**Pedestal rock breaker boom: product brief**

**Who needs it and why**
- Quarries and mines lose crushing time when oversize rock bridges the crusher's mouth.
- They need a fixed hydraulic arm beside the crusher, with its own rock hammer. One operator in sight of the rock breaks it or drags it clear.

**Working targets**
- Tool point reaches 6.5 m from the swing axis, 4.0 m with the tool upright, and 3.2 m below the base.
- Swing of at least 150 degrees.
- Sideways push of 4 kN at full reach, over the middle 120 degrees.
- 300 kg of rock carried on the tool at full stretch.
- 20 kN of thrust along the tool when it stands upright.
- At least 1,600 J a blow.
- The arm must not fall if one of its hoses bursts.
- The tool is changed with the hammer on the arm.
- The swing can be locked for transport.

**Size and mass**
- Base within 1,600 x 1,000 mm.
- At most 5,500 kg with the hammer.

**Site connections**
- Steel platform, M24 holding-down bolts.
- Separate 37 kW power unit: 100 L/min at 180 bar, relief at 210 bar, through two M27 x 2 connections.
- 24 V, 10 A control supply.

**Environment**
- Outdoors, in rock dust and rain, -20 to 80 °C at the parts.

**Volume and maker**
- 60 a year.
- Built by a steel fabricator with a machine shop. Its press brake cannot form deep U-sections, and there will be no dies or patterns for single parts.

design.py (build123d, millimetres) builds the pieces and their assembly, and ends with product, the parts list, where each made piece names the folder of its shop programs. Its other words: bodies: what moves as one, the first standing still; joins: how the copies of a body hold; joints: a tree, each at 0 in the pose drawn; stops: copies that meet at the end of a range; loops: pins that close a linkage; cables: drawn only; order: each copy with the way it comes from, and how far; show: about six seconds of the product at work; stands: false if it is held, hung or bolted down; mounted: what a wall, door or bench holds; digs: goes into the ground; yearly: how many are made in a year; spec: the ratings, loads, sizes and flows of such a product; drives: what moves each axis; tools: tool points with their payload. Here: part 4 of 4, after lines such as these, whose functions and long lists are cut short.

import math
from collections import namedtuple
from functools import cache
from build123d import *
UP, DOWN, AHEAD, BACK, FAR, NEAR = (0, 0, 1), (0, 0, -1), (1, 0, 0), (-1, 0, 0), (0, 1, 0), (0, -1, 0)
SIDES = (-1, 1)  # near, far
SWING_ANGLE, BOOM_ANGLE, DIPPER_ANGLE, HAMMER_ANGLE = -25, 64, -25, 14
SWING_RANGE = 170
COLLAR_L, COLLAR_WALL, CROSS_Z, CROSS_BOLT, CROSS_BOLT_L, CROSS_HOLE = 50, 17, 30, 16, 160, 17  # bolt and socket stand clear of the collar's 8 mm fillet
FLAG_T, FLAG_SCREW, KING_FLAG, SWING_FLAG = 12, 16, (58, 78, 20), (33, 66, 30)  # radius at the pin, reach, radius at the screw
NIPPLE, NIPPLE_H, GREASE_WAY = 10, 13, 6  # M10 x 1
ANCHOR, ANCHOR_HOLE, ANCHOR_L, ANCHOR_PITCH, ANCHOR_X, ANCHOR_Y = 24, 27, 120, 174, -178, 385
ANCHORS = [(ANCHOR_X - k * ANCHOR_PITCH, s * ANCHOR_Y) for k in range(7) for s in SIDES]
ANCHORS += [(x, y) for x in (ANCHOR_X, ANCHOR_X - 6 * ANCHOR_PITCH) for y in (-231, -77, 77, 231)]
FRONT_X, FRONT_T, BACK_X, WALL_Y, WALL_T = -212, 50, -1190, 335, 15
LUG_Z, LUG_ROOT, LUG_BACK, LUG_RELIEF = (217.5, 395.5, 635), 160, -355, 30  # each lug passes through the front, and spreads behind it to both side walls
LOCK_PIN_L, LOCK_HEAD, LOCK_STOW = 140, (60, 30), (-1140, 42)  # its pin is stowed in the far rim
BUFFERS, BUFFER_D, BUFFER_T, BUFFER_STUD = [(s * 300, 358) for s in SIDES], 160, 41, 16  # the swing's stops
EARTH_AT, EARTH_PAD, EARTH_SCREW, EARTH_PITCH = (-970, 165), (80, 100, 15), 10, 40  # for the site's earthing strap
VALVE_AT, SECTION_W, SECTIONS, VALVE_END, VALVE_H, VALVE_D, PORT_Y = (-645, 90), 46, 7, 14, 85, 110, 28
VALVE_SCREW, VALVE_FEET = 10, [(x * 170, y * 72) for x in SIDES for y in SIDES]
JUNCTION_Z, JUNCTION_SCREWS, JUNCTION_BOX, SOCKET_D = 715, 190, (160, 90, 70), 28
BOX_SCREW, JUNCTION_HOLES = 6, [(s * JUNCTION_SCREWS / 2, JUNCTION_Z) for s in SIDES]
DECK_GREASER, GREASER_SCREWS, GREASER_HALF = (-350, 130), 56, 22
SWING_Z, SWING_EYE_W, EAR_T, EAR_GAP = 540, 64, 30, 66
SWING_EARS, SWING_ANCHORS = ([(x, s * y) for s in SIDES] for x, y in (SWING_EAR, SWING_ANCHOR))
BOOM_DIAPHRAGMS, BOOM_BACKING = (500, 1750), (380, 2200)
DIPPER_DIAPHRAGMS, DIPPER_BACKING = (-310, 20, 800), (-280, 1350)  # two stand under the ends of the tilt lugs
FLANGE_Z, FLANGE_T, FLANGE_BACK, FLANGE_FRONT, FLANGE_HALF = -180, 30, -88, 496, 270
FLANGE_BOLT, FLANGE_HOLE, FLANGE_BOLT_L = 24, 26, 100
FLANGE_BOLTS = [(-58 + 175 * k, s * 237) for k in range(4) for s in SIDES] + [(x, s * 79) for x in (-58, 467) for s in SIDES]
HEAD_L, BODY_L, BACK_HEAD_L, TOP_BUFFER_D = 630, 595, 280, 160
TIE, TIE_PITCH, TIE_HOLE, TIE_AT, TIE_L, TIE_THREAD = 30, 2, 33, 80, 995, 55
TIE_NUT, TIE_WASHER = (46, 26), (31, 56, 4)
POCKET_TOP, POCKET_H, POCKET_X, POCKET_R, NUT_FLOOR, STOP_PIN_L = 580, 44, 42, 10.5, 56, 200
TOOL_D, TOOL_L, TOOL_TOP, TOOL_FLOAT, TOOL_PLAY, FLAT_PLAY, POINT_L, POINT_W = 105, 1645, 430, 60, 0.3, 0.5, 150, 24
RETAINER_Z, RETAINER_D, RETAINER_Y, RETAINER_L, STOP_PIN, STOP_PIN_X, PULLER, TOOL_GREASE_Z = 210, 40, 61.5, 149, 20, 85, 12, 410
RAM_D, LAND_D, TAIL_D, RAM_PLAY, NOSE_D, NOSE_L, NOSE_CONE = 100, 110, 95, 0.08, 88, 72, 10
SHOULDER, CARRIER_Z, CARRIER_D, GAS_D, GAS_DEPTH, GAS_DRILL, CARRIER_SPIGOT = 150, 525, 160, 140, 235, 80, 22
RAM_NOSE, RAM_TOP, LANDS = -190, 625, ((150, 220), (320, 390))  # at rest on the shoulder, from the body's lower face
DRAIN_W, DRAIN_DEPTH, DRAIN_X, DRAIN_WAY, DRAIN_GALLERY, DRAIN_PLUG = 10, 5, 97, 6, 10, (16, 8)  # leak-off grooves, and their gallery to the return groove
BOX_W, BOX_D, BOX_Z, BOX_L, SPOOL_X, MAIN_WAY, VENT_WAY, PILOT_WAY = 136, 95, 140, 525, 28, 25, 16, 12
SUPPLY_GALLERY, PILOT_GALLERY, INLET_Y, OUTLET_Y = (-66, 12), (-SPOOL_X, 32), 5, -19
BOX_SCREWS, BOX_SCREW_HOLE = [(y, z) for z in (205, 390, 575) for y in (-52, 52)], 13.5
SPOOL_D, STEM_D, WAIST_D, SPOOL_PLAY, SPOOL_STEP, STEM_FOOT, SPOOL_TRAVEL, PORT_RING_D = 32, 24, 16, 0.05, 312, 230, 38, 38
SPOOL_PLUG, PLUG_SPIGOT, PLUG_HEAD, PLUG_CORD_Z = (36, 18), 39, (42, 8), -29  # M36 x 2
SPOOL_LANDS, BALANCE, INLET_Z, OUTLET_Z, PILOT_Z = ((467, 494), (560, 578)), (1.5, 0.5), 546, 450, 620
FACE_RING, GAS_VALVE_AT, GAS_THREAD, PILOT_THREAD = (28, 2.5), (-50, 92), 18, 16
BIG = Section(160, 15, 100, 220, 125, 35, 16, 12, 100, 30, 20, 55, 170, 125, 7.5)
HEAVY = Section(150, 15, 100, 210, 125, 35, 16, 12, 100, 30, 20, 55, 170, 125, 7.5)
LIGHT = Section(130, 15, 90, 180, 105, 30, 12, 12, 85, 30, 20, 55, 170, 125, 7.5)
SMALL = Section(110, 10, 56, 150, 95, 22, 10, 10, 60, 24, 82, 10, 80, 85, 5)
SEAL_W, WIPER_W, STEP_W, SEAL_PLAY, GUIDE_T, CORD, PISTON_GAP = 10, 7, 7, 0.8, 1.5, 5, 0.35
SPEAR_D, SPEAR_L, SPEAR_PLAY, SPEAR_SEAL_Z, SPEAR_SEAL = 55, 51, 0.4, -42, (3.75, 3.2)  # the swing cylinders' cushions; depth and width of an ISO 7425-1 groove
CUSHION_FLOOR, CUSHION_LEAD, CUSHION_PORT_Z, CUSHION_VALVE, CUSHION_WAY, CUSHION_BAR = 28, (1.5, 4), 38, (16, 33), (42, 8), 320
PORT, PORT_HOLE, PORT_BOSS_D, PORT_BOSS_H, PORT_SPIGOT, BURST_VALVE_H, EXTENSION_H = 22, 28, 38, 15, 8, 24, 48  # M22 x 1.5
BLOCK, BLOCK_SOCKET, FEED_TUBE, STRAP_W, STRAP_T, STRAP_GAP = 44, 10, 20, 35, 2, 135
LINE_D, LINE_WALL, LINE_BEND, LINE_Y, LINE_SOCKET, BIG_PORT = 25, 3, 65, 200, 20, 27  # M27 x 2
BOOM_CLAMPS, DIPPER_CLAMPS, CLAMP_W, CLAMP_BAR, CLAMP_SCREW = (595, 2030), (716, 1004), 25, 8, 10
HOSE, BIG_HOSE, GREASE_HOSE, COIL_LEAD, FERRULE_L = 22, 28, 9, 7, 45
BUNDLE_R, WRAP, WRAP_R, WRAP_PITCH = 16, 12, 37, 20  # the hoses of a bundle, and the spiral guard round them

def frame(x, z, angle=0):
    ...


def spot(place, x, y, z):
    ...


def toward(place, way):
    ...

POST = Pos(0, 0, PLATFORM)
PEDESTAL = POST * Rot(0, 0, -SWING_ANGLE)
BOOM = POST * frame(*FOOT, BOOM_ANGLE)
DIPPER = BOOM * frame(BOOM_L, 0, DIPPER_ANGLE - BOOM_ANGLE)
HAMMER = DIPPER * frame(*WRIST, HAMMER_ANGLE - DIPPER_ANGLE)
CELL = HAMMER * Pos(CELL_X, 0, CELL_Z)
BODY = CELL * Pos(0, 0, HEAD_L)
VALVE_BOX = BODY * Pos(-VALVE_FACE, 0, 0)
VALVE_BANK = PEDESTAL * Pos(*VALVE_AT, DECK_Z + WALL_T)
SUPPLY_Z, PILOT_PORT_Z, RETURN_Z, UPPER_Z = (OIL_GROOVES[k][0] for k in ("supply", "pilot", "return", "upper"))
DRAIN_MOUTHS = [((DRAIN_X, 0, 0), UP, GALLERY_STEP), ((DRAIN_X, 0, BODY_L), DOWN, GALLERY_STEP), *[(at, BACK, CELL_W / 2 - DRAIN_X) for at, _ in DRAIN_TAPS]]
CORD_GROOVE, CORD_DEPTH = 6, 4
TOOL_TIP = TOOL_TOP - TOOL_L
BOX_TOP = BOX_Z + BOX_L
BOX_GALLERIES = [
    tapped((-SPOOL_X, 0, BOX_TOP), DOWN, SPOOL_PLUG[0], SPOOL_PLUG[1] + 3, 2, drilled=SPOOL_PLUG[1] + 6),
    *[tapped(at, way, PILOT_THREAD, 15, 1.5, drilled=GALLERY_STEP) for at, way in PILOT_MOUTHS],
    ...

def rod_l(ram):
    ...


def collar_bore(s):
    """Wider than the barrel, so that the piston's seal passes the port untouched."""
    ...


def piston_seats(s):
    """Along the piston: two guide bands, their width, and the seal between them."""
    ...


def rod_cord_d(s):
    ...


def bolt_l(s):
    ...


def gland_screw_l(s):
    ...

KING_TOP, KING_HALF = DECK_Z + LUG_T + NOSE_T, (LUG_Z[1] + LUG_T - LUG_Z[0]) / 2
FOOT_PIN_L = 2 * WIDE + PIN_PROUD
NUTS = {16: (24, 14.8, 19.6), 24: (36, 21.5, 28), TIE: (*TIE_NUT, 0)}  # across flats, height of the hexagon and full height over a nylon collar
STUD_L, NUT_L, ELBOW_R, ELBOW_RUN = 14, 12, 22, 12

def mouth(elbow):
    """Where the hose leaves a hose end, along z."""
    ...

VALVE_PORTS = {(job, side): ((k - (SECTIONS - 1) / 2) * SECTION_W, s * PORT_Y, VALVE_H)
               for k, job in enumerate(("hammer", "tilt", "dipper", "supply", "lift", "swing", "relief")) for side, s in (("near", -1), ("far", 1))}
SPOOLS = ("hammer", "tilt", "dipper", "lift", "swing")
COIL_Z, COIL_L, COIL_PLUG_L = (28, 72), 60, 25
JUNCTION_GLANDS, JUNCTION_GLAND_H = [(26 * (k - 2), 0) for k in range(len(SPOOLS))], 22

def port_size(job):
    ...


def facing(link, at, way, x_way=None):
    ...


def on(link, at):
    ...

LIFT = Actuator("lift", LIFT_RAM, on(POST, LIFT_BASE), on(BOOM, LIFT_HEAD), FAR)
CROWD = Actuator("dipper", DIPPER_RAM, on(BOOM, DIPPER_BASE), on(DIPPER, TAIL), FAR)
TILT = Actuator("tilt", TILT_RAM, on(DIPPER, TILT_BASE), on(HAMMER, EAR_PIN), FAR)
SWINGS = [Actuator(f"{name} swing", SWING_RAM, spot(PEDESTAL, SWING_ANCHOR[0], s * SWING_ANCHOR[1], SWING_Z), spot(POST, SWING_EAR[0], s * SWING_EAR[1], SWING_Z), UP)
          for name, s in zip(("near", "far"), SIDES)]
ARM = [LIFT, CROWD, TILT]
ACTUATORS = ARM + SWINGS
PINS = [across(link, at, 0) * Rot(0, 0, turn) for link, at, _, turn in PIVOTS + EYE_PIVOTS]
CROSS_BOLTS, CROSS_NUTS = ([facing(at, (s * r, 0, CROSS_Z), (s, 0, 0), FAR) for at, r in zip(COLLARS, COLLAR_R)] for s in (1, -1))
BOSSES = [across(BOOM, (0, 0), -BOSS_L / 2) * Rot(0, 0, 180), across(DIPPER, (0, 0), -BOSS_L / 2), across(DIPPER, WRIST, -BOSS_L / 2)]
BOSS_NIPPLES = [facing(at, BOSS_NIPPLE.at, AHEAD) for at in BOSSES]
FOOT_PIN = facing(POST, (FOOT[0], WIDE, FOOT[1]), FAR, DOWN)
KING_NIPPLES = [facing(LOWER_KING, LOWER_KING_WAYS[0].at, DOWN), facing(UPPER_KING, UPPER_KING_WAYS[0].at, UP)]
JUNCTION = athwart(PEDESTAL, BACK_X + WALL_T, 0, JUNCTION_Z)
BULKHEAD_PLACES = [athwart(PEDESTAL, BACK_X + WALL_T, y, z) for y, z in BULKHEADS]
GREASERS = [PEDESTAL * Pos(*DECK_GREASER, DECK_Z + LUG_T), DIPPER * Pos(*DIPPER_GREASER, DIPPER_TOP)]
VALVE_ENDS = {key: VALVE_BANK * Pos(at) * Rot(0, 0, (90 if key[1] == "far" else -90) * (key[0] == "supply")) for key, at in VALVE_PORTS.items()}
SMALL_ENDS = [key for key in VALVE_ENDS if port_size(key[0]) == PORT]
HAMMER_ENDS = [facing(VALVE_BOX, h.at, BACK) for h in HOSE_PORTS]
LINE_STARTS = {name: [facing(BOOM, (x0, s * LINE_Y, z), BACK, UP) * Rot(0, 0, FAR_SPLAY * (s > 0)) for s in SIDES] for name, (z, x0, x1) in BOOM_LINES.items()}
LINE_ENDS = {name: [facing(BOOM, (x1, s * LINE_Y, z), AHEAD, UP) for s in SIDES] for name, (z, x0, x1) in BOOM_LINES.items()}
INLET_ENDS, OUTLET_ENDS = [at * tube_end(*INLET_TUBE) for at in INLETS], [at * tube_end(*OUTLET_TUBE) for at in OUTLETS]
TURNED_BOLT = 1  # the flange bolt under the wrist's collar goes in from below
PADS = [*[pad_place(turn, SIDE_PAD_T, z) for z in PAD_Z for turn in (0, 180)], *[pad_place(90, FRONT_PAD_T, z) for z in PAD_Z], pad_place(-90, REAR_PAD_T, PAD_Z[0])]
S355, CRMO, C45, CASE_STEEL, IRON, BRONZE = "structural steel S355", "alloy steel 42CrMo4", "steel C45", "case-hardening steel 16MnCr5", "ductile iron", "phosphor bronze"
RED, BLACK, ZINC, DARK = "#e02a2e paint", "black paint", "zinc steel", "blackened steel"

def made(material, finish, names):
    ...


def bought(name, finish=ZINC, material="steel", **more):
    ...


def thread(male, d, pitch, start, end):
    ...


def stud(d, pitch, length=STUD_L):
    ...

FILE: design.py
def adapter_threads(h):
    return [*stud(PORT, 1.5), thread(False, PORT, 1.5, (0, 0, h), (0, 0, h - STUD_L - 3))]


def seal(name):
    return bought(name, "#1f4fa8 plastic", "TPU")


def step_seal(rod_d, depth):
    return bought(f"step seal {rod_d}x{rod_d + 2 * depth:g}, PTFE slide ring on an NBR energiser, 15 m/s", "#8a5a2b plastic", "rubber NBR")


def o_ring(bore, cord):
    return {"bought": f"ORING {bore:g}x{cord:g}", "material": "rubber NBR"}


PORT_PITCH = {PORT: 1.5, BIG_PORT: 2}
pieces = {
    **made(S355, RED, "Base flange, Pedestal side, Pedestal front, Pedestal back, Deck, Nose plate, King lug, Thrust lug, Earth pad, Nose rib, Rim, Valve shelf, Anchor shelf, Lifting eye"),
    **made(S355, RED, "Post side, Lower tongue, Upper tongue, Swing ear plate, Post web, Post floor, Post spacer, King flag, Swing flag, Pivot collar, Eye collar"),
    **made(S355, RED, "Boom side, Boom top, Boom bottom, Boom diaphragm, Boom end, Boom backing, Pivot boss, Foot doubler, Inner cheek, Outer cheek, Cheek strip, Boom spacer, Foot saddle, Head saddle"),
    **made(S355, RED, "Dipper side, Dipper top, Dipper bottom, Dipper end, Dipper diaphragm, Dipper backing, Wrist doubler, Hose guide, Elbow lug, Tail plate, Tail strip, Tail spacer, Tilt lug, Side saddle"),
    **made(S355, RED, "Bracket flange, Bracket side, Bracket doubler, Bracket ear, Cross plate, Ear rib, Pad holder, Head keeper"),
    **made(S355, RED, "Right shell, Left shell, Housing flange, Nose floor, Rear plate, Nose band, Wear plate, Rear strip, Flange gusset, Pad keeper"),
    **made(S355, BLACK, "Lift barrel, Dipper barrel, Tilt barrel, Swing barrel, Base eye, Rod eye, Swing base eye, Swing eye, Port boss, Lift feed tube, Dipper feed tube, Tilt feed tube"),
    **made(S355, BLACK, "Lift end cap, Dipper end cap, Tilt end cap, Swing end cap, Lift head collar, Dipper head collar, Tilt head collar, Swing head collar, Hammer tube, Tilt tube"),
    **made(S355, ZINC, "Inlet tube, Outlet tube, Twin clamp bar, Single clamp bar, Pivot shim, Pad shim"),
    **made(S355, DARK, "Lock cap, Lock pin"),
    **made(IRON, BLACK, "Lift gland, Dipper gland, Tilt gland, Swing gland"),
    **made(IRON, "cast iron", "Lift piston, Dipper piston, Tilt piston, Swing piston"),
    **made(C45, "chrome", "Lift rod, Dipper rod, Tilt rod, Swing rod"),
    **made(CRMO, DARK, "Foot pin, Pivot pin, Wrist pin, Long eye pin, Middle eye pin, Short eye pin"),
    **made(CRMO, DARK, "Front head, Back head, Tie bolt, Retainer, Spool plug"),
    **made(CRMO, "steel", "Lower king pin, Upper king pin, Swing pin, Tool"),
    **made(CASE_STEEL, "steel", "Hammer body, Hammer piston, Seal carrier, Lower bush, Upper bush, Valve spool, Pivot bush, Swing bush"),
    **made(CASE_STEEL, DARK, "Valve box"),
    **made(BRONZE, "bronze", "King bush, Eye bush, Thrust washer"),
    **made("TPU", "black plastic", "Side pad, Front pad, Rear pad, Head pad, Nose buffer, Top buffer"),
    **made(S355, RED, "Post front"),
    "Anchor washer": {"bought": f"ISO7089 M{ANCHOR}"},
    "Anchor bolt": {"bought": f"ISO4017 M{ANCHOR}x{ANCHOR_L}", "finish": DARK},
    "Flange bolt": {"bought": f"ISO4017 M{FLANGE_BOLT}x{FLANGE_BOLT_L}", "finish": DARK},  # class 10.9
    "Flange washer": {"bought": f"ISO7089 M{FLANGE_BOLT}", "finish": DARK},  # 300 HV
    "Flange nut": bought(f"full-height lock nut ISO 7040 M{FLANGE_BOLT}, class 10", DARK, threads=[thread(False, FLANGE_BOLT, 3, (0, 0, 0), (0, 0, NUTS[FLANGE_BOLT][2]))]),
    "Round service plug": bought("rubber blanking plug for a 65 mm hole", "black rubber", "rubber NBR"),
    "Long service plug": bought("rubber blanking plug for a 135 x 55 mm slot", "black rubber", "rubber NBR"),
    "Cross bolt": {"bought": f"ISO4017 M{CROSS_BOLT}x{CROSS_BOLT_L}"},
    "Cross nut": {"bought": f"ISO7040 M{CROSS_BOLT}"},
    "Flag screw": {"bought": f"ISO4017 M{FLAG_SCREW}x30"},
    "Valve screw": {"bought": f"ISO4017 M{VALVE_SCREW}x30"},
    "Earth screw": {"bought": f"ISO4017 M{EARTH_SCREW}x12"},
    "Clamp screw": {"bought": f"ISO4017 M{CLAMP_SCREW}x35"},
    "Box screw": {"bought": f"ISO4762 M{BOX_SCREW}x16"},
    "Valve box screw": {"bought": f"ISO4762 M12x{BOX_D + 15}", "finish": DARK},
    "Stop pin": bought(f"coiled spring pin ISO 8748 {STOP_PIN}x{STOP_PIN_L}", DARK, "spring steel"),
    "Tie nut": bought("hexagon nut ISO 8673 M30x2, class 10", DARK, threads=[thread(False, TIE, TIE_PITCH, (0, 0, 0), (0, 0, TIE_NUT[1]))]),
    "Tie washer": bought("hardened washer for M30", DARK),
    "Drain plug": bought("screw plug DIN 906 M16x1.5", threads=stud(DRAIN_PLUG[0], 1.5, DRAIN_PLUG[1])),
    "Supply plug": bought("screw plug DIN 906 M27x2", threads=stud(BIG_PORT, 2)),
    "Pilot plug": bought("screw plug DIN 906 M16x1.5", threads=stud(PILOT_THREAD, 1.5, 12)),
    "Accumulator": bought("hydraulic diaphragm accumulator 0.32 L, 210 bar, sealed stud M27x2 ISO 9974-2", BLACK, grams=1700, threads=stud(BIG_PORT, 2)),
    "Gas valve": bought("nitrogen charging valve, sealed stud M18x1.5 ISO 9974-2", threads=stud(GAS_THREAD, 1.5)),
    "Breather": bought("hydraulic breaker air breather with dust filter, M27x2", grams=70, threads=stud(BIG_PORT, 2)),
    "Tool wiper": seal("hydraulic breaker dust wiper 105x120"),
    "Piston wiper": seal("hydraulic breaker dust wiper 100x115"),
    "Lower piston seal": seal("hydraulic breaker U-ring 100x115"),
    "Lower step seal": step_seal(RAM_D, HEAVY.seal),
    "Upper step seal": step_seal(TAIL_D, HEAVY.seal),
    "Cushion seal": bought(f"piston seal {SPEAR_D}x{SPEAR_D - 2 * SPEAR_SEAL[0]:g}x{SPEAR_SEAL[1]}, PTFE slide ring on an NBR energiser, 400 bar", "#8a5a2b plastic", "rubber NBR"),
    "Upper piston seal": seal("hydraulic breaker gas seal 95x110"),
    "Dust seal": seal("polyurethane pin dust seal 100x120x8"),
    "King dust seal": seal("polyurethane pin dust seal 100x120x4"),
    "Carrier O-ring": o_ring(CARRIER_D - 2 * CORD_DEPTH, CORD),
    "Gas O-ring": o_ring(GAS_D - 2 * CORD_DEPTH, CORD),
    "Face O-ring": o_ring(*FACE_RING),
    "Plug O-ring": o_ring(*FACE_RING),
    "Grease nipple": bought("grease nipple DIN 71412 M10x1", threads=stud(NIPPLE, 1, 7)),
    "Grease distributor": bought("progressive grease distributor, 3 sections, 3 to 6 outlets, with inlet nipple", grams=350),
    "Swing buffer": bought("rubber buffer 160 x 41 with M16 stud", "black rubber", "rubber NR", grams=1700, threads=stud(BUFFER_STUD, 2, 20)),
    "Valve bank": bought("proportional load-sensing valve bank, 5 sections with load-holding and relief valves, 120 L/min, 24 V 1.2 A coils, hand levers", BLACK, grams=32000,
                         threads=[thread(False, port_size(job), PORT_PITCH[port_size(job)], at, (*at[:2], at[2] - STUD_L - 4)) for (job, _), at in VALVE_PORTS.items()]),
    "Junction box": bought("junction box IP66 with a 12-pole power inlet connector, 24 V 10 A", "grey paint", "aluminium", grams=900),
    "Bulkhead": bought("bulkhead hose end 3/4 in, M27x2", threads=stud(BIG_PORT, 2, WALL_T + 22)),
    "Valve hose end": bought("hose end 1/2 in, stud M22x1.5", threads=stud(PORT, 1.5)),
    "Cylinder elbow": bought("swivel hose elbow 1/2 in, stud M22x1.5", threads=stud(PORT, 1.5)),
    "Hose-burst valve": bought("hose-burst valve M22x1.5, 350 bar, set to shut at 1.5 times the working flow out of its port", grams=110, threads=adapter_threads(BURST_VALVE_H)),
    "Port extension": bought("straight adapter, stud and port M22x1.5", threads=adapter_threads(EXTENSION_H)),
    "Cushion valve": bought(f"relief and refill valve cartridge, sealed stud M16x1.5 ISO 9974-2, {CUSHION_BAR} bar, with a 0.8 mm bleed orifice", grams=80, threads=stud(CUSHION_VALVE[0], 1.5, 12)),
    "Hammer hose end": bought("hose end 3/4 in, sealed stud M27x2 ISO 9974-2", threads=stud(BIG_PORT, 2)),
    "Supply elbow": bought("swivel hose elbow 3/4 in, stud M27x2", threads=stud(BIG_PORT, 2)),
    "Hammer tube elbow": bought("hose elbow 3/4 in with cutting ring for 25 mm tube"),
    "Tilt tube elbow": bought("hose elbow 1/2 in with cutting ring for 25 mm tube"),
    "Hammer tube union": bought("hose end 3/4 in with cutting ring for 25 mm tube"),
    "Tilt tube union": bought("hose end 1/2 in with cutting ring for 25 mm tube"),
    "Head block": bought("swivel angle coupling, stud M22x1.5, cutting ring for 20 mm tube", BLACK, threads=stud(PORT, 1.5)),
    "End block": bought("angle coupling, port M22x1.5, cutting ring for 20 mm tube", threads=[thread(False, PORT, 1.5, (0, 0, BLOCK), (0, 0, BLOCK - STUD_L - 1))]),
    "Shut-off valve": bought("high-pressure ball valve DN20 with cutting rings for 25 mm tube", "steel", grams=2400),
}
pieces["Spool plug"]["threads"] = [thread(True, SPOOL_PLUG[0], 2, (0, 0, -4), (0, 0, -SPOOL_PLUG[1]))]
pieces["Valve box"]["threads"] = [thread(False, SPOOL_PLUG[0], 2, (-SPOOL_X, 0, BOX_TOP), (-SPOOL_X, 0, BOX_TOP - BOX_GALLERIES[0].tap_depth))]
for family, s in (("Lift", BIG), ("Dipper", HEAVY), ("Tilt", LIGHT), ("Swing", SMALL)):
    pieces.update({
        f"{family} piston bolt": bought(f"socket cap screw M{s.bolt}x2 x {bolt_l(s)}, 12.9, thread lock", DARK, threads=stud(s.bolt, 2, bolt_l(s))),
        f"{family} gland screw": {"bought": f"ISO4762 M{s.screw}x{gland_screw_l(s)}", "finish": DARK},
        f"{family} gland O-ring": o_ring(collar_bore(s) - 2 * CORD_DEPTH, CORD),
        f"{family} piston O-ring": o_ring(rod_cord_d(s), CORD),
        f"{family} rod seal": seal(f"polyurethane rod seal {s.rod}x{s.rod + 2 * s.seal:g}"),
        f"{family} wiper": seal(f"polyurethane wiper seal {s.rod}x{s.rod + 2 * s.seal:g}"),
        f"{family} piston seal": seal(f"polyurethane piston seal {s.bore}x{s.bore - 2 * s.seal:g}"),
        f"{family} guide band": bought(f"guide tape {piston_seats(s)[2]} x {GUIDE_T} for bore {s.bore}", "#8a5a2b plastic", "PTFE", flexible=True)})
    if s is not SMALL:
        pieces[f"{family} tube strap"] = bought(f"band clip {s.bore + 2 * s.wall} for a 20 mm tube", BLACK, flexible=True)


# ---- Assembly, joins and bodies

# Screws without a lock nut are set with thread lock.
joins, bodies = [], {"pedestal": []}


def c(name, *numbers):
    """Copies by their numbers."""
    return [f"{name}-{n}" for n in numbers or (1,)]


def run(name, count, first=1):
    return c(name, *range(first, first + count))


class Stage:
    """Steps of the assembly, with their ways taken in one link's frame."""

    def __init__(self, name, body, link):
        self.name, self.body, self.link, self.steps = name, body, link, []

    def put(self, copies, way=None, travel=0, body=None, link=None, then=(), in_place=None, **held):
        """then: further moves on the way out; held: for each kind of join, what all of these copies are joined to."""
        step = {"put": copies}
        moves = [toward(link or self.link, Vector(w).normalized() * t) for w, t in ((way, travel), *then) if w]
        if then:
            step["path"] = [list(m) for m in moves]
        elif way:
            step.update({"from": list(moves[0].normalized()), "travel": travel})
        if in_place:
            step["in_place"] = in_place
        self.steps.append(step)
        bodies.setdefault(body or self.body, []).extend(name for name in copies if name[0] != "@")
        joins.extend([a, b, how] for how, others in held.items() for a in copies for b in others)

    def take(self, stage, way=None, travel=0, **more):
        """Brings in what was built aside."""
        self.steps.append({"group": stage.name, "steps": stage.steps})
        self.put(["@" + stage.name], way, travel, **more)


PAIR = ((1, NEAR), (2, FAR))


def opposite(way):
    return tuple(-v for v in way)


def build_pedestal():
    s = Stage("pedestal", "pedestal", PEDESTAL)
    base, front, back, walls, deck = c("Base flange"), c("Pedestal front"), c("Pedestal back"), c("Pedestal side", 1, 2), c("Deck")
    s.put(base)
    s.put(front, UP, 100, weld=base)
    s.put(c("Nose rib"), AHEAD, 100, weld=base + front)
    s.put(c("Thrust lug"), BACK, 400, weld=front + c("Nose rib"))
    s.put(c("Pivot collar", 3), AHEAD, 200, weld=c("Thrust lug") + c("Nose rib"))
    for k in (1, 2):
        s.put(c("King lug", k), BACK, 400, weld=front)
    s.put(back, UP, 100, weld=base)
    for k in (1, 2):
        s.put(c("Anchor shelf", k), AHEAD, 100, weld=back)
    for k, way in PAIR:
        s.put(c("Pedestal side", k), way, 100, weld=base + front + back + c("Thrust lug") + c("King lug", 1, 2) + c("Anchor shelf", 1, 2))
    s.put(c("Earth pad"), NEAR, 100, weld=walls[:1])
    s.put(deck, UP, 100, weld=front + walls)
    s.put(c("Nose plate") + c("Lifting eye", 1, 2), UP, 100, weld=deck)
    for k, _ in PAIR:
        s.put(c("Rim", k), UP, 100, weld=c("Pedestal side", k) + back)
    s.put(c("Valve shelf"), UP, 100, weld=deck + c("Rim", 2))
    return s


def build_post():
    s = Stage("post", "post", POST)
    cheeks = c("Post side", 1, 2)
    s.put(c("Lower tongue"))
    s.put(c("Post floor"), AHEAD, 100, weld=c("Lower tongue"))
    s.put(c("Post web"), UP, 100, weld=c("Post floor"))
    core = c("Lower tongue") + c("Post floor") + c("Post web")
    s.put(cheeks[:1], NEAR, 100, weld=core)
    s.put(c("Upper tongue"), FAR, 100, weld=cheeks[:1])
    s.put(cheeks[1:], FAR, 100, weld=core + c("Upper tongue"))
    for k in (1, 2):
        s.put(c("Post spacer", k), AHEAD, 200, weld=c("Post side", k))
    s.put(c("Swing ear plate", 1), BACK, 300, weld=cheeks + c("Post web"))
    s.put(c("Swing ear plate", 2), BACK, 300, weld=cheeks + c("Post web"))
    s.put(c("Post front"), UP, 600, weld=cheeks + c("Post floor") + c("Upper tongue"))
    s.put(c("Eye collar", 1), FAR, 50, weld=c("Post side", 2))
    for k, (name, way) in enumerate((("Lower tongue", DOWN), ("Upper tongue", UP)), 1):
        s.put(c("King bush", k), way, 120, press=c(name))
        s.put(c("King dust seal", 2 * k - 1), DOWN, 30, press=c(name))
        s.put(c("King dust seal", 2 * k), UP, 30, press=c(name))
    s.put(c("Thrust washer", 7), DOWN, 30, press=c("Lower tongue"))
    s.put(c("Thrust washer", 8), UP, 30, press=c("Lower tongue"))
    return s


def line_boss(s, k):
    """Bushes, dust seals, thrust washers and nipple of a pivot boss, once it is bored."""
    for n, way in PAIR:
        s.put(c("Pivot bush", 2 * k - 2 + n), way, 150, press=c("Pivot boss", k))
        s.put(c("Dust seal", 2 * k - 2 + n), way, 30, press=c("Pivot boss", k))
        s.put(c("Thrust washer", 2 * k - 2 + n), way, 30, press=c("Pivot boss", k))
    s.put(c("Grease nipple", 10 + k), AHEAD, 20, link=BOSSES[k - 1])


def weld_box(s, name, diaphragms, first, side):
    """One flange and the sides, then backing angles and diaphragms from the open side."""
    flange, webs = c(f"{name} {first}"), c(f"{name} side", 1, 2)
    s.put(flange)
    for k, way in PAIR:
        s.put(c(f"{name} side", k), way, 100, weld=flange)
    for count, (n, k) in enumerate(((1, 1), (2, 2), (3, 2), (4, 1))[::side[2]]):
        s.put(c(f"{name} backing", n), side, 300, weld=c(f"{name} side", k))
        if count == 1:
            s.put(run(f"{name} diaphragm", len(diaphragms)), side, 300, weld=flange + webs)
    return flange, webs


def build_boom():
    s = Stage("boom", "boom", BOOM)
    bottom, webs = weld_box(s, "Boom", BOOM_DIAPHRAGMS, "bottom", UP)
    s.put(c("Pivot boss", 1), NEAR, 320, weld=bottom + webs)
    s.put(c("Boom top"), UP, 100, weld=webs + c("Pivot boss", 1))
    s.put(c("Boom end"), AHEAD, 100, weld=bottom + webs + c("Boom top"))
    for k, way in PAIR:
        s.put(c("Foot doubler", k), way, 100, weld=c("Boom side", k) + c("Pivot boss", 1))
        s.put(c("Inner cheek", k), way, 100, weld=c("Boom side", k))
        s.put(c("Outer cheek", k) + c("Cheek strip", k) + c("Head saddle", k), way, 100, weld=c("Inner cheek", k))
        s.put(c("Foot saddle", k), way, 100, weld=c("Foot doubler", k))
        s.put(c("Boom spacer", k), UP, 200, weld=c("Foot doubler", k))
        s.put(c("Boom spacer", k + 2), DOWN, 200, weld=c("Inner cheek", k))
    s.put(c("Lifting eye", 3), UP, 100, weld=c("Boom top"))
    s.put(c("Pivot collar", 1) + c("Eye collar", 2), FAR, 50, weld=c("Outer cheek", 2))
    s.put(c("Eye collar", 4), FAR, 50, weld=c("Foot doubler", 2))
    line_boss(s, 1)
    return s

def build_dipper():
    s = Stage("dipper", "dipper", DIPPER)
    top, webs = weld_box(s, "Dipper", DIPPER_DIAPHRAGMS, "top", DOWN)
    bottom = c("Dipper bottom")
    s.put(c("Pivot boss", 3), NEAR, 320, weld=webs)
    for k, way in PAIR:
        s.put(c("Wrist doubler", k), opposite(way), 30, then=[(BACK, 60), (DOWN, 300)], weld=c("Dipper side", k) + c("Pivot boss", 3))
    s.put(c("Dipper end"), AHEAD, 150, weld=top + webs + c("Pivot boss", 3))
    s.put(bottom, DOWN, 300, weld=top + webs + c("Pivot boss", 3))
    elbow = Stage("elbow", "dipper", DIPPER)
    elbow.put(c("Pivot boss", 2))
    for k, way in PAIR:
        elbow.put(c("Elbow lug", k), way, 100, weld=c("Pivot boss", 2))
    s.take(elbow, DOWN, 100)
    for k, way in PAIR:
        joins.extend([*c("Elbow lug", k), other, "weld"] for other in bottom + c("Dipper side", k))
        s.put(c("Tail plate", k) + c("Side saddle", k, k + 2), way, 100, weld=c("Dipper side", k))
        s.put(c("Tail strip", k), way, 100, weld=c("Tail plate", k))
        s.put(c("Tail spacer", k), BACK, 200, weld=c("Tail plate", k))
    s.put(c("Hose guide"), UP, 100, weld=top)
    s.put(c("Tilt lug", 1, 2), UP, 100, weld=top)
    s.put(c("Eye collar", 3), FAR, 50, weld=c("Tail plate", 2))
    s.put(c("Eye collar", 5), FAR, 50, weld=c("Tilt lug", 2))
    line_boss(s, 2)
    line_boss(s, 3)
    s.put(c("Grease distributor", 2), UP, 50)
    s.put(c("Box screw", 5, 6), UP, 30)
    return s


def build_bracket():
    s = Stage("bracket", "hammer", HAMMER)
    flange = c("Bracket flange")
    s.put(flange)
    s.put(c("Cross plate"), UP, 100, weld=flange)
    s.put(c("Bracket ear", 1, 2), UP, 300, weld=flange + c("Cross plate"))
    for k, way in PAIR:
        s.put(c("Ear rib", k), way, 100, weld=flange + c("Bracket ear", k))
        s.put(c("Bracket side", k), way, 150, weld=flange + c("Cross plate") + c("Ear rib", k))
        s.put(c("Bracket doubler", k), way, 100, weld=c("Bracket side", k))
    s.put(c("Pad holder"), DOWN, 100, weld=flange)
    s.put(c("Head keeper"), AHEAD, 100, weld=c("Pad holder"))
    s.put(c("Pivot collar", 2), FAR, 50, weld=c("Bracket doubler", 2))
    s.put(c("Eye collar", 6), FAR, 50, weld=c("Bracket ear", 2))
    s.put(c("Head pad"), AHEAD, 100, press=c("Head keeper"))
    s.put(c("Top buffer"), DOWN, 150, glue=flange)
    return s


def build_cell():
    s = Stage("power cell", "hammer", CELL)
    head = c("Front head")
    s.put(head)
    s.put(c("Upper bush"), DOWN, 550, press=head)
    s.put(c("Lower bush"), DOWN, 180, press=head)
    s.put(c("Stop pin", 3, 4), NEAR, 240, press=head)
    s.put(c("Tool wiper"), DOWN, 30)
    s.put(c("Tool"), DOWN, 520, body="tool")
    s.put(c("Stop pin", 2), NEAR, 240, press=head)
    s.put(c("Retainer", 1, 2), BACK, 240)
    s.put(c("Stop pin", 1), NEAR, 240, press=head)
    s.put(c("Tie nut", 1, 3), NEAR, 80)
    s.put(c("Tie nut", 2, 4), FAR, 80)
    body = Stage("hammer body", "hammer", CELL)
    body.put(c("Hammer body"))
    for k, (_, way, _) in enumerate(DRAIN_MOUTHS, 1):
        body.put(c("Drain plug", k), opposite(way), 20)
    for name in ("Lower step seal", "Lower piston seal", "Piston wiper"):
        body.put(c(name), DOWN, 110)
    s.take(body, UP, 50)
    s.put(c("Hammer piston"), UP, 820, body="hammer piston")
    carrier = Stage("seal carrier", "hammer", CELL)
    carrier.put(c("Seal carrier"))
    carrier.put(c("Upper step seal") + c("Upper piston seal") + c("Carrier O-ring", 1, 2) + c("Gas O-ring"), UP, 100)
    s.take(carrier, UP, 120)
    s.put(c("Back head"), UP, 60)
    s.put(run("Tie bolt", 4), UP, TIE_L)
    s.put(run("Tie washer", 4), UP, 50)
    s.put(run("Tie nut", 4, 5), UP, 50)
    s.put(c("Gas valve") + c("Breather") + c("Grease nipple", 16), BACK, 30)
    valve = Stage("main valve", "hammer", CELL)
    valve.put(c("Valve box"))
    valve.put(c("Valve spool"), UP, 450, body="valve spool")
    plug = Stage("spool plug", "hammer", CELL)
    plug.put(c("Spool plug"))
    plug.put(c("Plug O-ring"), DOWN, 20)
    valve.take(plug, UP, 50)
    valve.put(c("Pilot plug", 2), UP, 30)
    valve.put(c("Supply plug") + c("Pilot plug", 1), DOWN, 30)
    valve.put(c("Pilot plug", 3), FAR, 30)
    valve.put(c("Accumulator"), UP, 30)
    valve.put(run("Face O-ring", 4), AHEAD, 20)
    s.take(valve, BACK, 60)
    s.put(run("Valve box screw", len(BOX_SCREWS)), BACK, 120)
    return s


def build_hammer():
    s = Stage("hammer", "hammer", HAMMER)
    shells, floor, flange = c("Right shell") + c("Left shell"), c("Nose floor"), c("Housing flange")
    halves = [Stage(f"{name} half", "hammer", HAMMER) for name in ("right", "left")]
    for half, (k, way) in zip(halves, PAIR):
        half.put(shells[k - 1:k])
        half.put(c("Pad keeper", k, k + 2), opposite(way), 200, weld=shells[k - 1:k])
    s.take(halves[0])
    s.put(c("Rear plate"), FAR, 300, weld=shells[:1])
    s.put(c("Pad keeper", 7), AHEAD, 20, then=[(FAR, 300)], weld=c("Rear plate"))
    s.take(halves[1], FAR, 200)
    joins.extend([shells[1], other, "weld"] for other in shells[:1] + c("Rear plate"))
    for k, way in ((5, DOWN), (6, UP)):
        s.put(c("Pad keeper", k), way, 350, weld=shells)
    s.put(floor, DOWN, 100, weld=shells + c("Rear plate"))
    s.put(flange, UP, 100, weld=shells + c("Rear plate"))
    for k, way in PAIR:
        s.put(c("Nose band", k), way, 200, weld=shells[k - 1:k] + floor)
        s.put(c("Rear strip", k) + c("Flange gusset", k), way, 150, weld=shells[k - 1:k] + flange)
    s.put(c("Wear plate"), AHEAD, 100, weld=shells + c("Nose band", 1, 2))
    s.put(c("Nose buffer"), UP, 1700, glue=floor)
    for k, (name, at) in enumerate(zip(run("Side pad", 4) + run("Front pad", 2) + c("Rear pad"), PADS), 1):
        s.put(c("Pad shim", k), FAR, 100, link=at, then=[(UP, 1700)])
        s.put([name], FAR, 100, link=at, then=[(UP, 1700)], press=c("Pad keeper", k))
    s.take(build_cell(), UP, 2900)
    s.put(c("Hammer hose end", 3, 4), BACK, 120)
    for k, way in PAIR:
        s.put(c("Round service plug", k) + c("Long service plug", k), way, 30, press=shells[k - 1:k])
    s.take(build_bracket(), UP, 200)
    usual = [k + 1 for k in range(len(FLANGE_BOLTS)) if k != TURNED_BOLT]
    for numbers, way in ((usual, UP), ([TURNED_BOLT + 1], DOWN)):
        s.put(c("Flange bolt", *numbers), way, FLANGE_BOLT_L + 2)
        s.put(c("Flange washer", *numbers), opposite(way), FLANGE_BOLT_L - 2 * FLANGE_T + 2)
        s.put(c("Flange nut", *numbers), opposite(way), FLANGE_BOLT_L - 2 * FLANGE_T + 2)
    return s


def named(a):
    """An actuator's own copies: its number among all, its family's name, its number there, its barrel and its rod."""
    i = ACTUATORS.index(a)
    family, k = (("Lift", 1), ("Dipper", 1), ("Tilt", 1), ("Swing", 1), ("Swing", 2))[i]
    return i, family, k, c(f"{family} barrel", k), c(f"{family} rod", k)


def build_cylinder(a):
    i, family, k, tube, bar = named(a)
    part = lambda name, count=1: run(f"{family} {name}", count, (k - 1) * count + 1)
    eyes = c("Base eye", i + 1) + c("Rod eye", i + 1) if a in ARM else c("Swing base eye", k) + c("Swing eye", k)
    bushes = run("Eye bush", 4, 4 * i + 1) if a in ARM else run("Swing bush", 4, 4 * k - 3)
    s, moving = Stage(f"{a.name} cylinder", f"{a.name} barrel", a.base), Stage(f"{a.name} piston rod", f"{a.name} rod", a.base)
    s.put(tube)
    s.put(part("end cap"), DOWN, 60, weld=tube)
    s.put(part("head collar"), UP, 40, weld=tube)
    s.put(eyes[:1], DOWN, 40, weld=part("end cap"))
    for n, seat in enumerate((tube if a in ARM else part("end cap"), part("head collar"))):
        s.put(c("Port boss", 2 * i + n + 1), UP, 30, link=a.ports[n], weld=seat)
    if a in SWINGS:
        s.put(c("Cushion valve", k), BACK, 50, link=a.cap)
    moving.put(bar)
    moving.put(eyes[1:], UP, 40, weld=bar)
    for n, stage in enumerate((s, moving)):
        for m, way in PAIR:
            stage.put([bushes[2 * n + m - 1]], way, 80, press=[eyes[n]])
        stage.put(c("Grease nipple", 2 * i + n + 1), UP, 20, link=a.nipples[n])
    head = Stage(f"{a.name} gland", s.body, a.base)
    head.put(part("gland"))
    head.put(part("rod seal") + part("wiper"), UP, 60)
    head.put(part("gland O-ring"), DOWN, 100)
    moving.take(head, DOWN, rod_l(a.ram))
    plunger = Stage(f"{a.name} piston", moving.body, a.base)
    plunger.put(part("piston"))
    plunger.put(part("piston O-ring"), UP, 30)
    moving.take(plunger, DOWN, 40)
    moving.put(part("piston bolt"), DOWN, 160)
    moving.put(part("piston seal"), DOWN, 110)
    if a in SWINGS:
        moving.put(c("Cushion seal", k), DOWN, 20)
    moving.put(part("guide band", 2), in_place="wound")
    s.take(moving, UP, a.ram.stroke + 300)
    screws = part("gland screw", a.s.screws)
    for half, way in ((screws[:a.s.screws // 2], FAR), (screws[a.s.screws // 2:], NEAR)):
        s.put(half, UP, gland_screw_l(a.s) + 2, link=a.head, then=[(way, 250)])
    if a in ARM:
        feed = c(f"{a.name.capitalize()} feed tube")
        s.put(c("Head block", i + 1), UP, 30, link=a.head_block)
        s.put(feed, DOWN, 30, crimp=c("Head block", i + 1))
        s.put(part("tube strap", 2), in_place="opened", clamp=tube + feed)
        s.put(c("End block", i + 1), DOWN, 30, crimp=feed)
        for n in (0, 1):
            s.put(c("Hose-burst valve", 2 * i + n + 1), UP, 20, link=a.valves[n])
            if a is LIFT and n == 0:
                s.put(c("Port extension"), UP, 20, link=a.valves[n])
            s.put(c("Cylinder elbow", 2 * i + n + 1), UP, 20, link=a.elbows[n])
    return s


def flagged(pin_copy, flag_copy, body, link=POST):
    s = Stage(pin_copy[0].lower().replace("-", " "), body, link)
    s.put(pin_copy)
    s.put(flag_copy, UP, 30, weld=pin_copy)
    return s


def build_machine():
    s = Stage("machine", "pedestal", PEDESTAL)
    pin_names = c("Pivot pin") + c("Wrist pin") + run("Long eye pin", 3) + c("Middle eye pin") + c("Short eye pin", 1, 2)

    def cross_bolt(n, body):
        s.put(c("Cross bolt", n + 1), UP, CROSS_BOLT_L + 2, body=body, link=CROSS_BOLTS[n])
        s.put(c("Cross nut", n + 1), UP, 40, body=body, link=CROSS_NUTS[n])

    def shim(k, link, way, body):
        s.put(c("Pivot shim", 2 * k - 1, 2 * k), way, 220, body=body, link=link)

    def pin_up(n, body):
        """Pin and cross bolt of one pivot."""
        s.put([pin_names[n]], NEAR, 500, body=body, link=POST)
        cross_bolt(n, body)

    s.take(build_pedestal())
    outward_of = [(0, math.copysign(1, y), 0) if abs(y) == ANCHOR_Y else (2, math.copysign(1, y), 0) if x == ANCHOR_X else BACK for x, y in ANCHORS]
    for way in dict.fromkeys(outward_of):
        row = [k + 1 for k, out in enumerate(outward_of) if out == way]
        s.put(c("Anchor washer", *row), UP, 20, then=[(way, 400)])
        s.put(c("Anchor bolt", *row), UP, ANCHOR_L + 5, then=[(way, 400)])
    s.put(c("Swing buffer", 1, 2), AHEAD, 30)
    s.put(c("Earth screw", 1, 2), NEAR, 30)
    s.put(c("Bulkhead", 1, 2), AHEAD, 200, then=[(UP, 700)])
    for a, (k, way) in zip(SWINGS, PAIR):
        past_the_rim = [(opposite(way), 130), (UP, 400)]
        along = toward(PEDESTAL.inverse() * a.base, UP)
        s.take(build_cylinder(a), along, 20, then=[(opposite(way), 130), (along, 1030)])
        s.take(flagged(c("Swing pin", k), c("Swing flag", k), "pedestal"), UP, 135, then=past_the_rim)
        s.put(c("Flag screw", 1 + k), UP, 40)
        s.put(c("Cylinder elbow", 2 * k + 6), UP, 40, body=f"{a.name} barrel", then=[(BACK, 520), *past_the_rim])
        s.put(c("Cylinder elbow", 2 * k + 5), UP, 40, body=f"{a.name} barrel", then=past_the_rim)
    s.put(c("Junction box"), AHEAD, 60)
    s.put(c("Box screw", 1, 2), AHEAD, 30)
    s.take(build_post(), AHEAD, 400, link=POST)
    for k in (7, 8):
        s.put(c("Pivot shim", k), BACK, 60, body="post", link=POST, then=[(FAR, 300)])
    s.put(c("Lower king pin"), UP, KING_TOP - LUG_Z[0] + 50)
    cross_bolt(len(PINS), "pedestal")
    s.put(c("Grease nipple", 14), UP, KING_TOP - LUG_Z[1])
    s.take(flagged(c("Upper king pin"), c("King flag"), "pedestal"), UP, 220)
    s.put(c("Flag screw", 1) + c("Grease nipple", 15), UP, 40)
    for k in (3, 4):
        s.take(flagged(c("Swing pin", k), c("Swing flag", k), "post"), UP, 140)
        s.put(c("Flag screw", k + 1), UP, 40, body="post")
    s.put(c("Lock cap"), UP, 50, rests=c("Deck"))
    s.put(c("Lock pin"), UP, LOCK_PIN_L + 10, rests=c("Rim", 2))
    s.take(build_boom(), AHEAD, 400, link=BOOM)
    shim(1, POST, UP, "boom")
    s.take(flagged(c("Foot pin"), c("King flag", 2), "post", FOOT_PIN), FAR, FOOT_PIN_L + 10, link=POST)
    s.put(c("Flag screw", 6), FAR, 40, body="post", link=POST)
    s.take(build_cylinder(LIFT), AHEAD, 400, link=LIFT.base)
    pin_up(2, "post")
    pin_up(3, "boom")
    s.take(build_dipper(), UP, 400, link=DIPPER)
    shim(2, DIPPER, BACK, "dipper")
    pin_up(0, "boom")
    s.take(build_cylinder(CROWD), BACK, 400, link=CROWD.base)
    pin_up(5, "boom")
    pin_up(4, "dipper")
    s.take(build_hammer(), DOWN, 350, link=HAMMER)
    shim(3, HAMMER, UP, "dipper")
    pin_up(1, "hammer")
    s.take(build_cylinder(TILT), BACK, 400, link=TILT.base)
    pin_up(6, "dipper")
    pin_up(7, "hammer")
    for k, way in PAIR:
        for name in ("Hammer", "Tilt"):
            line = Stage(f"{name.lower()} line {k}", "boom", BOOM)
            line.put(c(f"{name} tube", k))
            line.put(c(f"{name} tube elbow", k), BACK, 40, crimp=c(f"{name} tube", k))
            line.put(c(f"{name} tube union", k), AHEAD, 40, crimp=c(f"{name} tube", k))
            s.take(line, way, 100, link=BOOM)
        line = Stage(f"dipper line {k}", "dipper", DIPPER)
        line.put(c("Shut-off valve", k))
        for name, n, out, ends in (("Inlet tube", 2, BACK, INLET_ENDS), ("Outlet tube", 4, AHEAD, OUTLET_ENDS)):
            line.put(c(name, k), out, 40, crimp=c("Shut-off valve", k))
            line.put(c("Hammer tube union", k + n), UP, 40, link=ends[k - 1], crimp=c(name, k))
        s.take(line, way, 100, link=DIPPER)
        s.put(c("Twin clamp bar", k, k + 2), way, 40, body="boom", link=POST, clamp=c("Hammer tube", k) + c("Tilt tube", k))
        s.put(c("Clamp screw", k, k + 2), way, 50, body="boom", link=POST)
        for n, name in ((k, "Inlet tube"), (k + 2, "Outlet tube")):
            s.put(c("Single clamp bar", n), way, 40, body="dipper", link=POST, clamp=c(name, k))
            s.put(run("Clamp screw", 2, 2 * n + 3), way, 50, body="dipper", link=POST)
    s.put(c("Valve bank") + c("Grease distributor", 1), UP, 100)
    s.put(run("Valve screw", 4) + c("Box screw", 3, 4), UP, 32)
    s.put(run("Valve hose end", len(SMALL_ENDS)) + c("Hammer hose end", 1, 2) + c("Supply elbow", 1, 2), UP, 30)
    return s


order = build_machine().steps


# ---- Axes and drives

BAR, RELIEF_BAR, FLOW, SWING_FLOW = 180, 210, 60, 30  # working and relief pressure; L/min to one arm cylinder, and to the swing pair
ARM_AXES = {"lift": (LIFT, "post", "boom", on(BOOM, (0, 0)), 1), "dipper": (CROWD, "boom", "dipper", on(DIPPER, (0, 0)), -1), "tilt": (TILT, "dipper", "hammer", on(HAMMER, (0, 0)), -1)}


def area(d, hole=0):
    return math.pi / 4 * (d * d - hole * hole)


def driving(a):
    _, family, k, tube, _ = named(a)
    return tube + c(f"{family} piston", k)


def turned_by(name, length):
    """How far an arm axis stands from its pose when its cylinder has this length."""
    a, _, _, pivot, sense = ARM_AXES[name]
    near, far = (a.base.position - pivot).length, (a.end.position - pivot).length
    angle = lambda between: math.degrees(math.acos((near ** 2 + far ** 2 - between ** 2) / (2 * near * far)))
    return sense * (angle(length) - angle(a.length))


def stroke_for(name, turn):
    """How far its cylinder runs out to turn an arm axis from its pose."""
    a, _, _, pivot, _ = ARM_AXES[name]
    return round((spot(frame(pivot.X, pivot.Z, turn), *(a.end.position - pivot)) - a.base.position).length - a.length, 1)


def swing_displacement(angle):
    """Oil for a radian of swing at this angle from the middle, the weaker way round: one cylinder pushes as the other pulls."""
    levers = []
    for s, (x, y), anchor in zip(SIDES, SWING_EARS, SWING_ANCHORS):
        ear = Vector(x, y).rotate(Axis.Z, angle)
        levers.append(-s * ear.cross((ear - Vector(*anchor)).normalized()).Z)
    return min(area(SMALL.bore) * push + area(SMALL.bore, SMALL.rod) * pull for push, pull in (levers, levers[::-1]))


# The post meets the two rubber buffers at the ends of the swing; the arm's ranges are its cylinders' strokes.
joints = [{"name": "swing", "type": "hinge", "on": "pedestal", "moves": "post", "at": spot(POST, 0, 0, SWING_Z), "axis": UP, "range": [s * SWING_RANGE / 2 - SWING_ANGLE for s in SIDES]}]
# Both swing cylinders drive, and one is named. Their torque falls with their levers, as on any such pair: 67 kN m in the middle, the rating at 60 degrees from it, 12.5 at 80 and 6.4 at the buffers.
# The shrinking levers would race the arm toward its ends. From 66 degrees on, the cushion of the cylinder that is closing holds it to 6 to 9 degrees a second, as in the middle.
# If a hose of the arm bursts, the valve in its cylinder's port shuts and holds the load.
drives = [{"joint": "swing", "by": driving(SWINGS[0]), "rated": round(BAR / 10 * swing_displacement(60) / 1000, -2), "peak": round(RELIEF_BAR / 10 * swing_displacement(60) / 1000, -2),
           "speed": round(math.degrees(SWING_FLOW / 60e-6 / swing_displacement(0)), 1), "brake": True}]
loops, stops = [], []
# The arm's drives are rated on the side of the piston that raises the load: on average 159 kN m at the lift, 99 at the dipper and 49 at the tilt.
for name, (a, parent, child, pivot, sense) in ARM_AXES.items():
    span = sorted(round(turned_by(name, length), 2) for length in (a.ram.closed + 0.2, a.ram.closed + a.ram.stroke - 0.2))
    joints.append({"name": name, "type": "hinge", "on": parent, "moves": child, "at": pivot, "axis": NEAR, "range": span})
    lifting = area(a.s.bore, 0 if sense > 0 else a.s.rod)
    drives.append({"joint": f"{name} stroke", "by": driving(a), "rated": round(BAR / 10 * lifting, -3), "peak": round(RELIEF_BAR / 10 * lifting, -3), "speed": round(FLOW / 60e-6 / area(a.s.bore)), "brake": True})
for a, parent, child in [axis[:3] for axis in ARM_AXES.values()] + [(a, "pedestal", "post") for a in SWINGS]:
    _, family, k, _, _ = named(a)
    travel = [a.ram.closed - a.length, a.ram.closed + a.ram.stroke - a.length]
    joints += [{"name": f"{a.name} base pin", "type": "hinge", "on": parent, "moves": f"{a.name} barrel", "at": a.base.position, "axis": a.axis},
               {"name": f"{a.name} stroke", "type": "slide", "on": f"{a.name} barrel", "moves": f"{a.name} rod", "at": a.gland.position, "axis": toward(a.base, UP), "range": travel}]
    loops.append({"between": [f"{a.name} rod", child], "at": a.end.position, "axis": a.axis})
    stops += [{"joint": f"{a.name} stroke", "at": at, "between": c(f"{family} piston", k) + c(f"{family} {end}", k)} for at, end in zip(travel, ("end cap", "gland"))]
for name, body, place, travel, ends in (("blow", "hammer piston", BODY, CARRIER_Z - LANDS[1][1], ("Hammer body", "Seal carrier")), ("tool float", "tool", CELL, TOOL_FLOAT, ("Retainer", "Upper bush")),
                                        ("valve shift", "valve spool", VALVE_BOX * Pos(-SPOOL_X, 0, OUTLET_Z), SPOOL_TRAVEL, ("Valve box", "Spool plug"))):
    joints.append({"name": name, "type": "slide", "on": "hammer", "moves": body, "at": place.position, "axis": toward(HAMMER, UP), "range": [0, travel], "holds_by": "load"})
    stops += [{"joint": name, "at": at, "between": bodies[body] + c(end)} for at, end in zip((0, travel), ends)]
joints[-2]["after"] = {"blow": TOOL_FLOAT}


# ---- Hoses and leads

LINKS = {"pedestal": PEDESTAL, "post": POST, "boom": BOOM, "dipper": DIPPER, "hammer": HAMMER}


def via(body, *points, side=-1):
    """Points in a link's frame; side 1 mirrors them to the far side."""
    return [(body, spot(LINKS[body], x, -side * y, z)) for x, y, z in points]


def hose(d, start, points, end, finish="black rubber"):
    """From one mouth to another, each a body and a place whose z points out of its fitting."""
    stations = [(start[0], start[1].position), *points, (end[0], end[1].position)]
    ways = [((b - a).normalized() + (e - b).normalized()).normalized() for (_, a), (_, b), (_, e) in zip(stations, stations[1:], stations[2:])]
    return {"d": d, "finish": finish, "through": [[body, at, way] for (body, at), way in zip(stations, [toward(start[1], UP), *ways, toward(end[1], DOWN)])]}


def valve(job, side):
    return "pedestal", VALVE_ENDS[job, side] * mouth(job == "supply")


def bundle(*points):
    """Three hoses' points round a line in the pedestal's frame, and the spiral guard that is wound round them."""
    line = Spline(*[spot(PEDESTAL, *p) for p in points])

    def round_it(t, r, clock):
        out = (line % t).cross(toward(PEDESTAL, FAR)).normalized()
        return line @ t + out.rotate(Axis((0, 0, 0), line % t), clock) * r

    quarters = 4 * round(line.length / WRAP_PITCH)
    turns = [round_it(k / quarters, WRAP_R, 90 * k) for k in range(quarters + 1)]
    guard = {"d": WRAP, "finish": "black plastic", "through": [["pedestal", b, (e - a).normalized()] for a, b, e in zip(turns, turns[1:], turns[2:])]}
    return [[("pedestal", round_it(k / 4, BUNDLE_R, clock)) for k in range(5)] for clock in (120, 0, 240)], guard


def port(a, k):
    """0 is the cap end, 1 the rod end."""
    return f"{a.name} barrel", a.elbows[k] * mouth(True)


def greaser(k, x, way=NEAR):
    return ("pedestal", "dipper")[k], facing(GREASERS[k], (x, way[1] * GREASER_HALF, 18), way)


def nipple(body, at):
    return body, at * Pos(0, 0, NIPPLE_H)


supply_hoses = [
    hose(BIG_HOSE, valve("supply", "near"), via("pedestal", (-685, -125, 875), (-850, -125, 720), (-950, -100, 420)), ("pedestal", BULKHEAD_PLACES[0] * mouth(False))),
    hose(BIG_HOSE, valve("supply", "far"), via("pedestal", (-750, 320, 940), (-935, 205, 945), (-915, 85, 710), (-960, 100, 420)), ("pedestal", BULKHEAD_PLACES[1] * mouth(False)))]
swing_hoses = [  # the swing spool and its relief section share two galleries; each gallery feeds the cap end of one cylinder and the rod end of the other
    hose(HOSE, valve("swing", "near"), via("pedestal", (-590, -10, 1055), (-650, -155, 970), (-770, -195, 720)), port(SWINGS[0], 0)),
    hose(HOSE, valve("swing", "far"), via("pedestal", (-550, 15, 1080), (-595, -105, 990), (-660, -100, 785), (-700, 10, 700), (-785, 160, 665)), port(SWINGS[1], 0)),
    hose(HOSE, valve("relief", "near"), via("pedestal", (-510, -35, 1060), (-510, -155, 970), (-570, -85, 765), (-640, 30, 705), (-595, 150, 678)), port(SWINGS[1], 1)),
    hose(HOSE, valve("relief", "far"), via("pedestal", (-505, 25, 1085), (-560, -155, 1000), (-620, -190, 800), (-585, -207, 700)), port(SWINGS[0], 1))]
NEAR_BUNDLE, near_guard = bundle((-720, -115, 1400), (-610, -215, 1615), (-440, -252, 1742), (-220, -232, 1765))
FAR_BUNDLE, far_guard = bundle((-720, 225, 1520), (-590, 262, 1730), (-420, 285, 1795), (-260, 283, 1710))
post_hoses = [  # their arches straighten as the boom goes down
    hose(BIG_HOSE, valve("hammer", "near"), via("pedestal", (-790, -15, 1170)) + NEAR_BUNDLE[0] + via("post", (40, -240, 1480), (130, -208, 1330)), ("boom", LINE_STARTS["hammer"][0] * mouth(True))),
    hose(HOSE, valve("tilt", "near"), via("pedestal", (-757, 5, 1170)) + NEAR_BUNDLE[1] + via("post", (60, -235, 1530), (140, -205, 1405)), ("boom", LINE_STARTS["tilt"][0] * mouth(True))),
    hose(HOSE, valve("lift", "near"), via("pedestal", (-570, 56, 1130), (-385, 48, 1310)) + via("post", (-80, -140, 1355), (100, -228, 1220), (183, -230, 990), (300, -228, 860), (430, -220, 750)), port(LIFT, 0)),
    hose(HOSE, valve("dipper", "near"), via("pedestal", (-715, -5, 1170)) + NEAR_BUNDLE[2] + via("post", (-15, -200, 1450), (50, -165, 1340), (150, -170, 1345), (205, -179, 1455)), port(CROWD, 1)),
    hose(HOSE, valve("dipper", "far"), via("pedestal", (-690, 60, 1250), (-510, -90, 1580), (-300, -165, 1760)) + via("post", (-70, -160, 1690), (-20, -40, 1440), (35, 55, 1335), (115, 100, 1350), (170, 103, 1455)), port(CROWD, 0)),
    hose(BIG_HOSE, valve("hammer", "far"), FAR_BUNDLE[0] + via("post", (-150, 245, 1500)), ("boom", LINE_STARTS["hammer"][1] * mouth(True))),
    hose(HOSE, valve("tilt", "far"), FAR_BUNDLE[1] + via("post", (-140, 218, 1525)), ("boom", LINE_STARTS["tilt"][1] * mouth(True))),
    hose(HOSE, valve("lift", "far"), via("pedestal", (-640, 210, 1380), (-535, 290, 1645), (-335, 307, 1635)) + via("post", (-155, 275, 1440), (105, 245, 1210), (270, 245, 1010), (475, 230, 915)), port(LIFT, 1))]
elbow_hoses = [
    hose(HOSE, ("boom", LINE_ENDS["tilt"][0] * mouth(False)), via("dipper", (-205, -218, -18), (-295, -225, 155), (-385, -228, 322), (-371, -222, 455), (-265, -212, 529), (-121, -200, 529)), port(TILT, 1)),
    hose(HOSE, ("boom", LINE_ENDS["tilt"][1] * mouth(False)), via("dipper", (-215, 218, -18), (-330, 225, 180), (-400, 222, 380), (-345, 215, 500), (-225, 190, 595), (-80, 158, 656)), port(TILT, 0)),
    *[hose(BIG_HOSE, ("boom", LINE_ENDS["hammer"][k] * mouth(False)), via("boom", (2330, -y, 115), (2440, -y, 20), (2440, -y, -130), side=s) + via("dipper", (300, -y, -115), (444, -210, -141), (548, -195, -50), side=s),
           ("dipper", INLET_ENDS[k] * mouth(False))) for k, (s, y) in enumerate(zip(SIDES, (215, 265)))]]
hammer_hoses = [  # return, then pressure
    hose(BIG_HOSE, ("dipper", OUTLET_ENDS[0] * mouth(False)), via("dipper", (1315, -175, 74), (1351, -135, -181)) + via("hammer", (-574, -110, -418), (-546, -90, -580), (-405, -60, -672), (-216, -20, -699)),
         ("hammer", HAMMER_ENDS[0] * mouth(False))),
    hose(BIG_HOSE, ("dipper", OUTLET_ENDS[1] * mouth(False)), via("dipper", (1315, 190, 74)) + via("hammer", (-539, 180, -283), (-591, 150, -421), (-540, 120, -560), (-393, 90, -620), (-220, 50, -610)),
         ("hammer", HAMMER_ENDS[1] * mouth(False)))]
grease_hoses = [
    hose(GREASE_HOSE, greaser(1, -12), via("dipper", (770, -150, 452), (637, -130, 445), (482, -100, 445), (200, -15, 440), (-200, 6, 438), (-320, 6, 438), (-385, 6, 490), (-330, 3, 555)), nipple("tilt barrel", TILT.nipples[0])),
    hose(GREASE_HOSE, greaser(1, 0), via("dipper", (775, -165, 452), (637, -142, 445), (482, -112, 445), (200, -28, 440), (-200, -6, 438), (-320, -6, 438), (-450, -8, 465), (-595, -5, 455), (-680, 0, 365)), nipple("dipper rod", CROWD.nipples[1])),
    hose(GREASE_HOSE, greaser(1, 12), via("dipper", (780, -180, 452), (637, -155, 445), (482, -130, 460), (200, -175, 470), (-150, -215, 505), (-335, -225, 450), (-360, -243, 295), (-225, -235, -10))
         + via("boom", (2085, -235, 110), (1950, -205, -150), (1900, -195, -360), (2000, -150, -450), (2130, -50, -440), (2160, 0, -350)), nipple("lift rod", LIFT.nipples[1])),
    hose(GREASE_HOSE, greaser(0, -12), via("pedestal", (-330, -60, 870)) + via("post", (-40, -215, 850), (200, -215, 720), (420, -205, 490), (515, -205, 260), (555, -110, 205), (515, -15, 235)), nipple("lift barrel", LIFT.nipples[0])),
    hose(GREASE_HOSE, greaser(0, 0), via("pedestal", (-310, -50, 885)) + via("post", (-60, -120, 880), (105, -90, 840), (165, -100, 710), (190, -75, 655), (200, -25, 650)), nipple("boom", BOSS_NIPPLES[0])),
    hose(GREASE_HOSE, greaser(0, 12), via("pedestal", (-290, -60, 900)) + via("post", (-20, -260, 850), (180, -305, 680), (225, -295, 565)), nipple("near swing rod", SWINGS[0].nipples[1])),
    hose(GREASE_HOSE, greaser(0, 0, FAR), via("pedestal", (-310, 230, 875), (-170, 250, 880)) + via("post", (60, 290, 820), (190, 330, 670), (215, 310, 560)), nipple("far swing rod", SWINGS[1].nipples[1])),
    hose(GREASE_HOSE, greaser(0, 12, FAR), via("pedestal", (-300, 195, 860), (-200, 130, 890), (-50, 30, 925)), nipple("pedestal", KING_NIPPLES[1])),
    hose(GREASE_HOSE, greaser(0, -12, FAR), via("pedestal", (-400, 190, 845), (-435, 120, 840), (-440, -30, 840), (-485, -90, 800), (-530, -40, 670), (-545, 0, 530), (-460, 0, 455), (-230, 0, 460), (-50, 0, 488)),
         nipple("pedestal", KING_NIPPLES[0]))]
coil_leads = [hose(COIL_LEAD, ("pedestal", JUNCTION * Pos(*JUNCTION_GLANDS[k], JUNCTION_BOX[2] + JUNCTION_GLAND_H)), via("pedestal", (-1005, 24 * k + 10, 755), (-930, 250 + 8 * k, 840), (VALVE_AT[0] + x - 50, 290 + 8 * k, 850)),
                   ("pedestal", facing(VALVE_BANK, (x, VALVE_D / 2 + COIL_L + COIL_PLUG_L, sum(COIL_Z) / 2), FAR)), "grey plastic") for k, x in enumerate(VALVE_PORTS[job, "far"][0] for job in SPOOLS)]

# Oil: 180 bar, 100 L/min, from the 37 kW power unit to the two bulkheads; the valve bank's five spools feed swing, lift, dipper, tilt and hammer.
# 24 V, 10 A: from the control cabinet to the junction box's 12-pole socket; one three-core lead goes to each spool's two 1.2 A coils.
# The cabinet holds the 10 A fuse, the coil drivers, the joysticks' input and the stop relay, which drops the pump and the coils; the spools then centre and the load-holding valves shut.
# The arm has no encoders and no boards: it is steered by eye.
cables = supply_hoses + swing_hoses + post_hoses + elbow_hoses + hammer_hoses + grease_hoses + coil_leads + [near_guard, far_guard]


# ---- The product

def arm(seconds, swing, *turns):
    return {"move": {"swing": swing, **{f"{name} stroke": stroke_for(name, turn) for name, turn in zip(ARM_AXES, turns)}}, "seconds": seconds}


def oil(start, end, **valve):
    return {"of": "hydraulic oil", "bar": BAR, "in": start, "out": end, "bore": 7, **valve}


STRIKE, BITE = TOOL_TOP + TOOL_FLOAT - HEAD_L - RAM_NOSE, 10  # how far the rock lifts the piston through the tool, and how far a blow drives the tool in
BLOW = [{"move": {"blow": PILOT_PORT_Z - SHOULDER - 5, "valve shift": SPOOL_TRAVEL, "tool float": TOOL_FLOAT}, "seconds": 0.2}, {"move": {"blow": STRIKE - BITE, "valve shift": 0, "tool float": TOOL_FLOAT - BITE}, "seconds": 0.1}]

product = {
    "name": "Pedestal rock breaker boom",
    "yearly": 60,
    "pieces": pieces,
    "bodies": bodies,
    "joins": joins,
    "joints": joints,
    "loops": loops,
    "stops": stops,
    "drives": drives,
    "tools": [{"on": "Tool-1", "at": spot(CELL, 0, 0, TOOL_TIP), "payload_kg": 300}],
    "cables": cables,
    "order": order,
    "stands": False,
    "mounted": c("Base flange") + run("Anchor bolt", len(ANCHORS)),
    "digs": c("Tool"),
    "spec": {"grams": 4420000,  # first estimate: a boom of this reach, 3,470 kg, and its 950 kg hammer; the drawn volumes give about 4,870 kg
             "watts": 37000,  # the motor of the power unit, which stands apart; the boom itself takes oil, and 24 V for its coils
             "use": "outdoor", "celsius": [-20, 80],
             "loads": [{"on": "Tool-1", "newtons": 20000, "way": toward(HAMMER, UP), "at": spot(CELL, 0, 0, TOOL_TIP)}, *[{"in": named(a)[3][0], "bar": CUSHION_BAR if a in SWINGS else RELIEF_BAR} for a in ACTUATORS]],
             "flows": [oil(spot(VALVE_BOX, 25 - BOX_D, INLET_Y, INLET_Z), spot(BODY, -RAM_D / 2 - 10, 0, UPPER_Z), open={"valve shift": 0}, shut={"valve shift": SPOOL_TRAVEL}),
                       oil(spot(BODY, -RAM_D / 2 - 10, 0, UPPER_Z), spot(VALVE_BOX, 25 - BOX_D, OUTLET_Y, OUTLET_Z), open={"valve shift": SPOOL_TRAVEL}, shut={"valve shift": 0})]},
    "show": [arm(0.9, 0, 8, 15, -15), arm(1.5, 90, -8, 38, -30), arm(1.4, 30, -14, 30, -30),
             {"move": {"blow": STRIKE, "tool float": TOOL_FLOAT}, "seconds": 0.2}, *BLOW * 4, arm(0.9, 30, 2, 1, -12)],
}
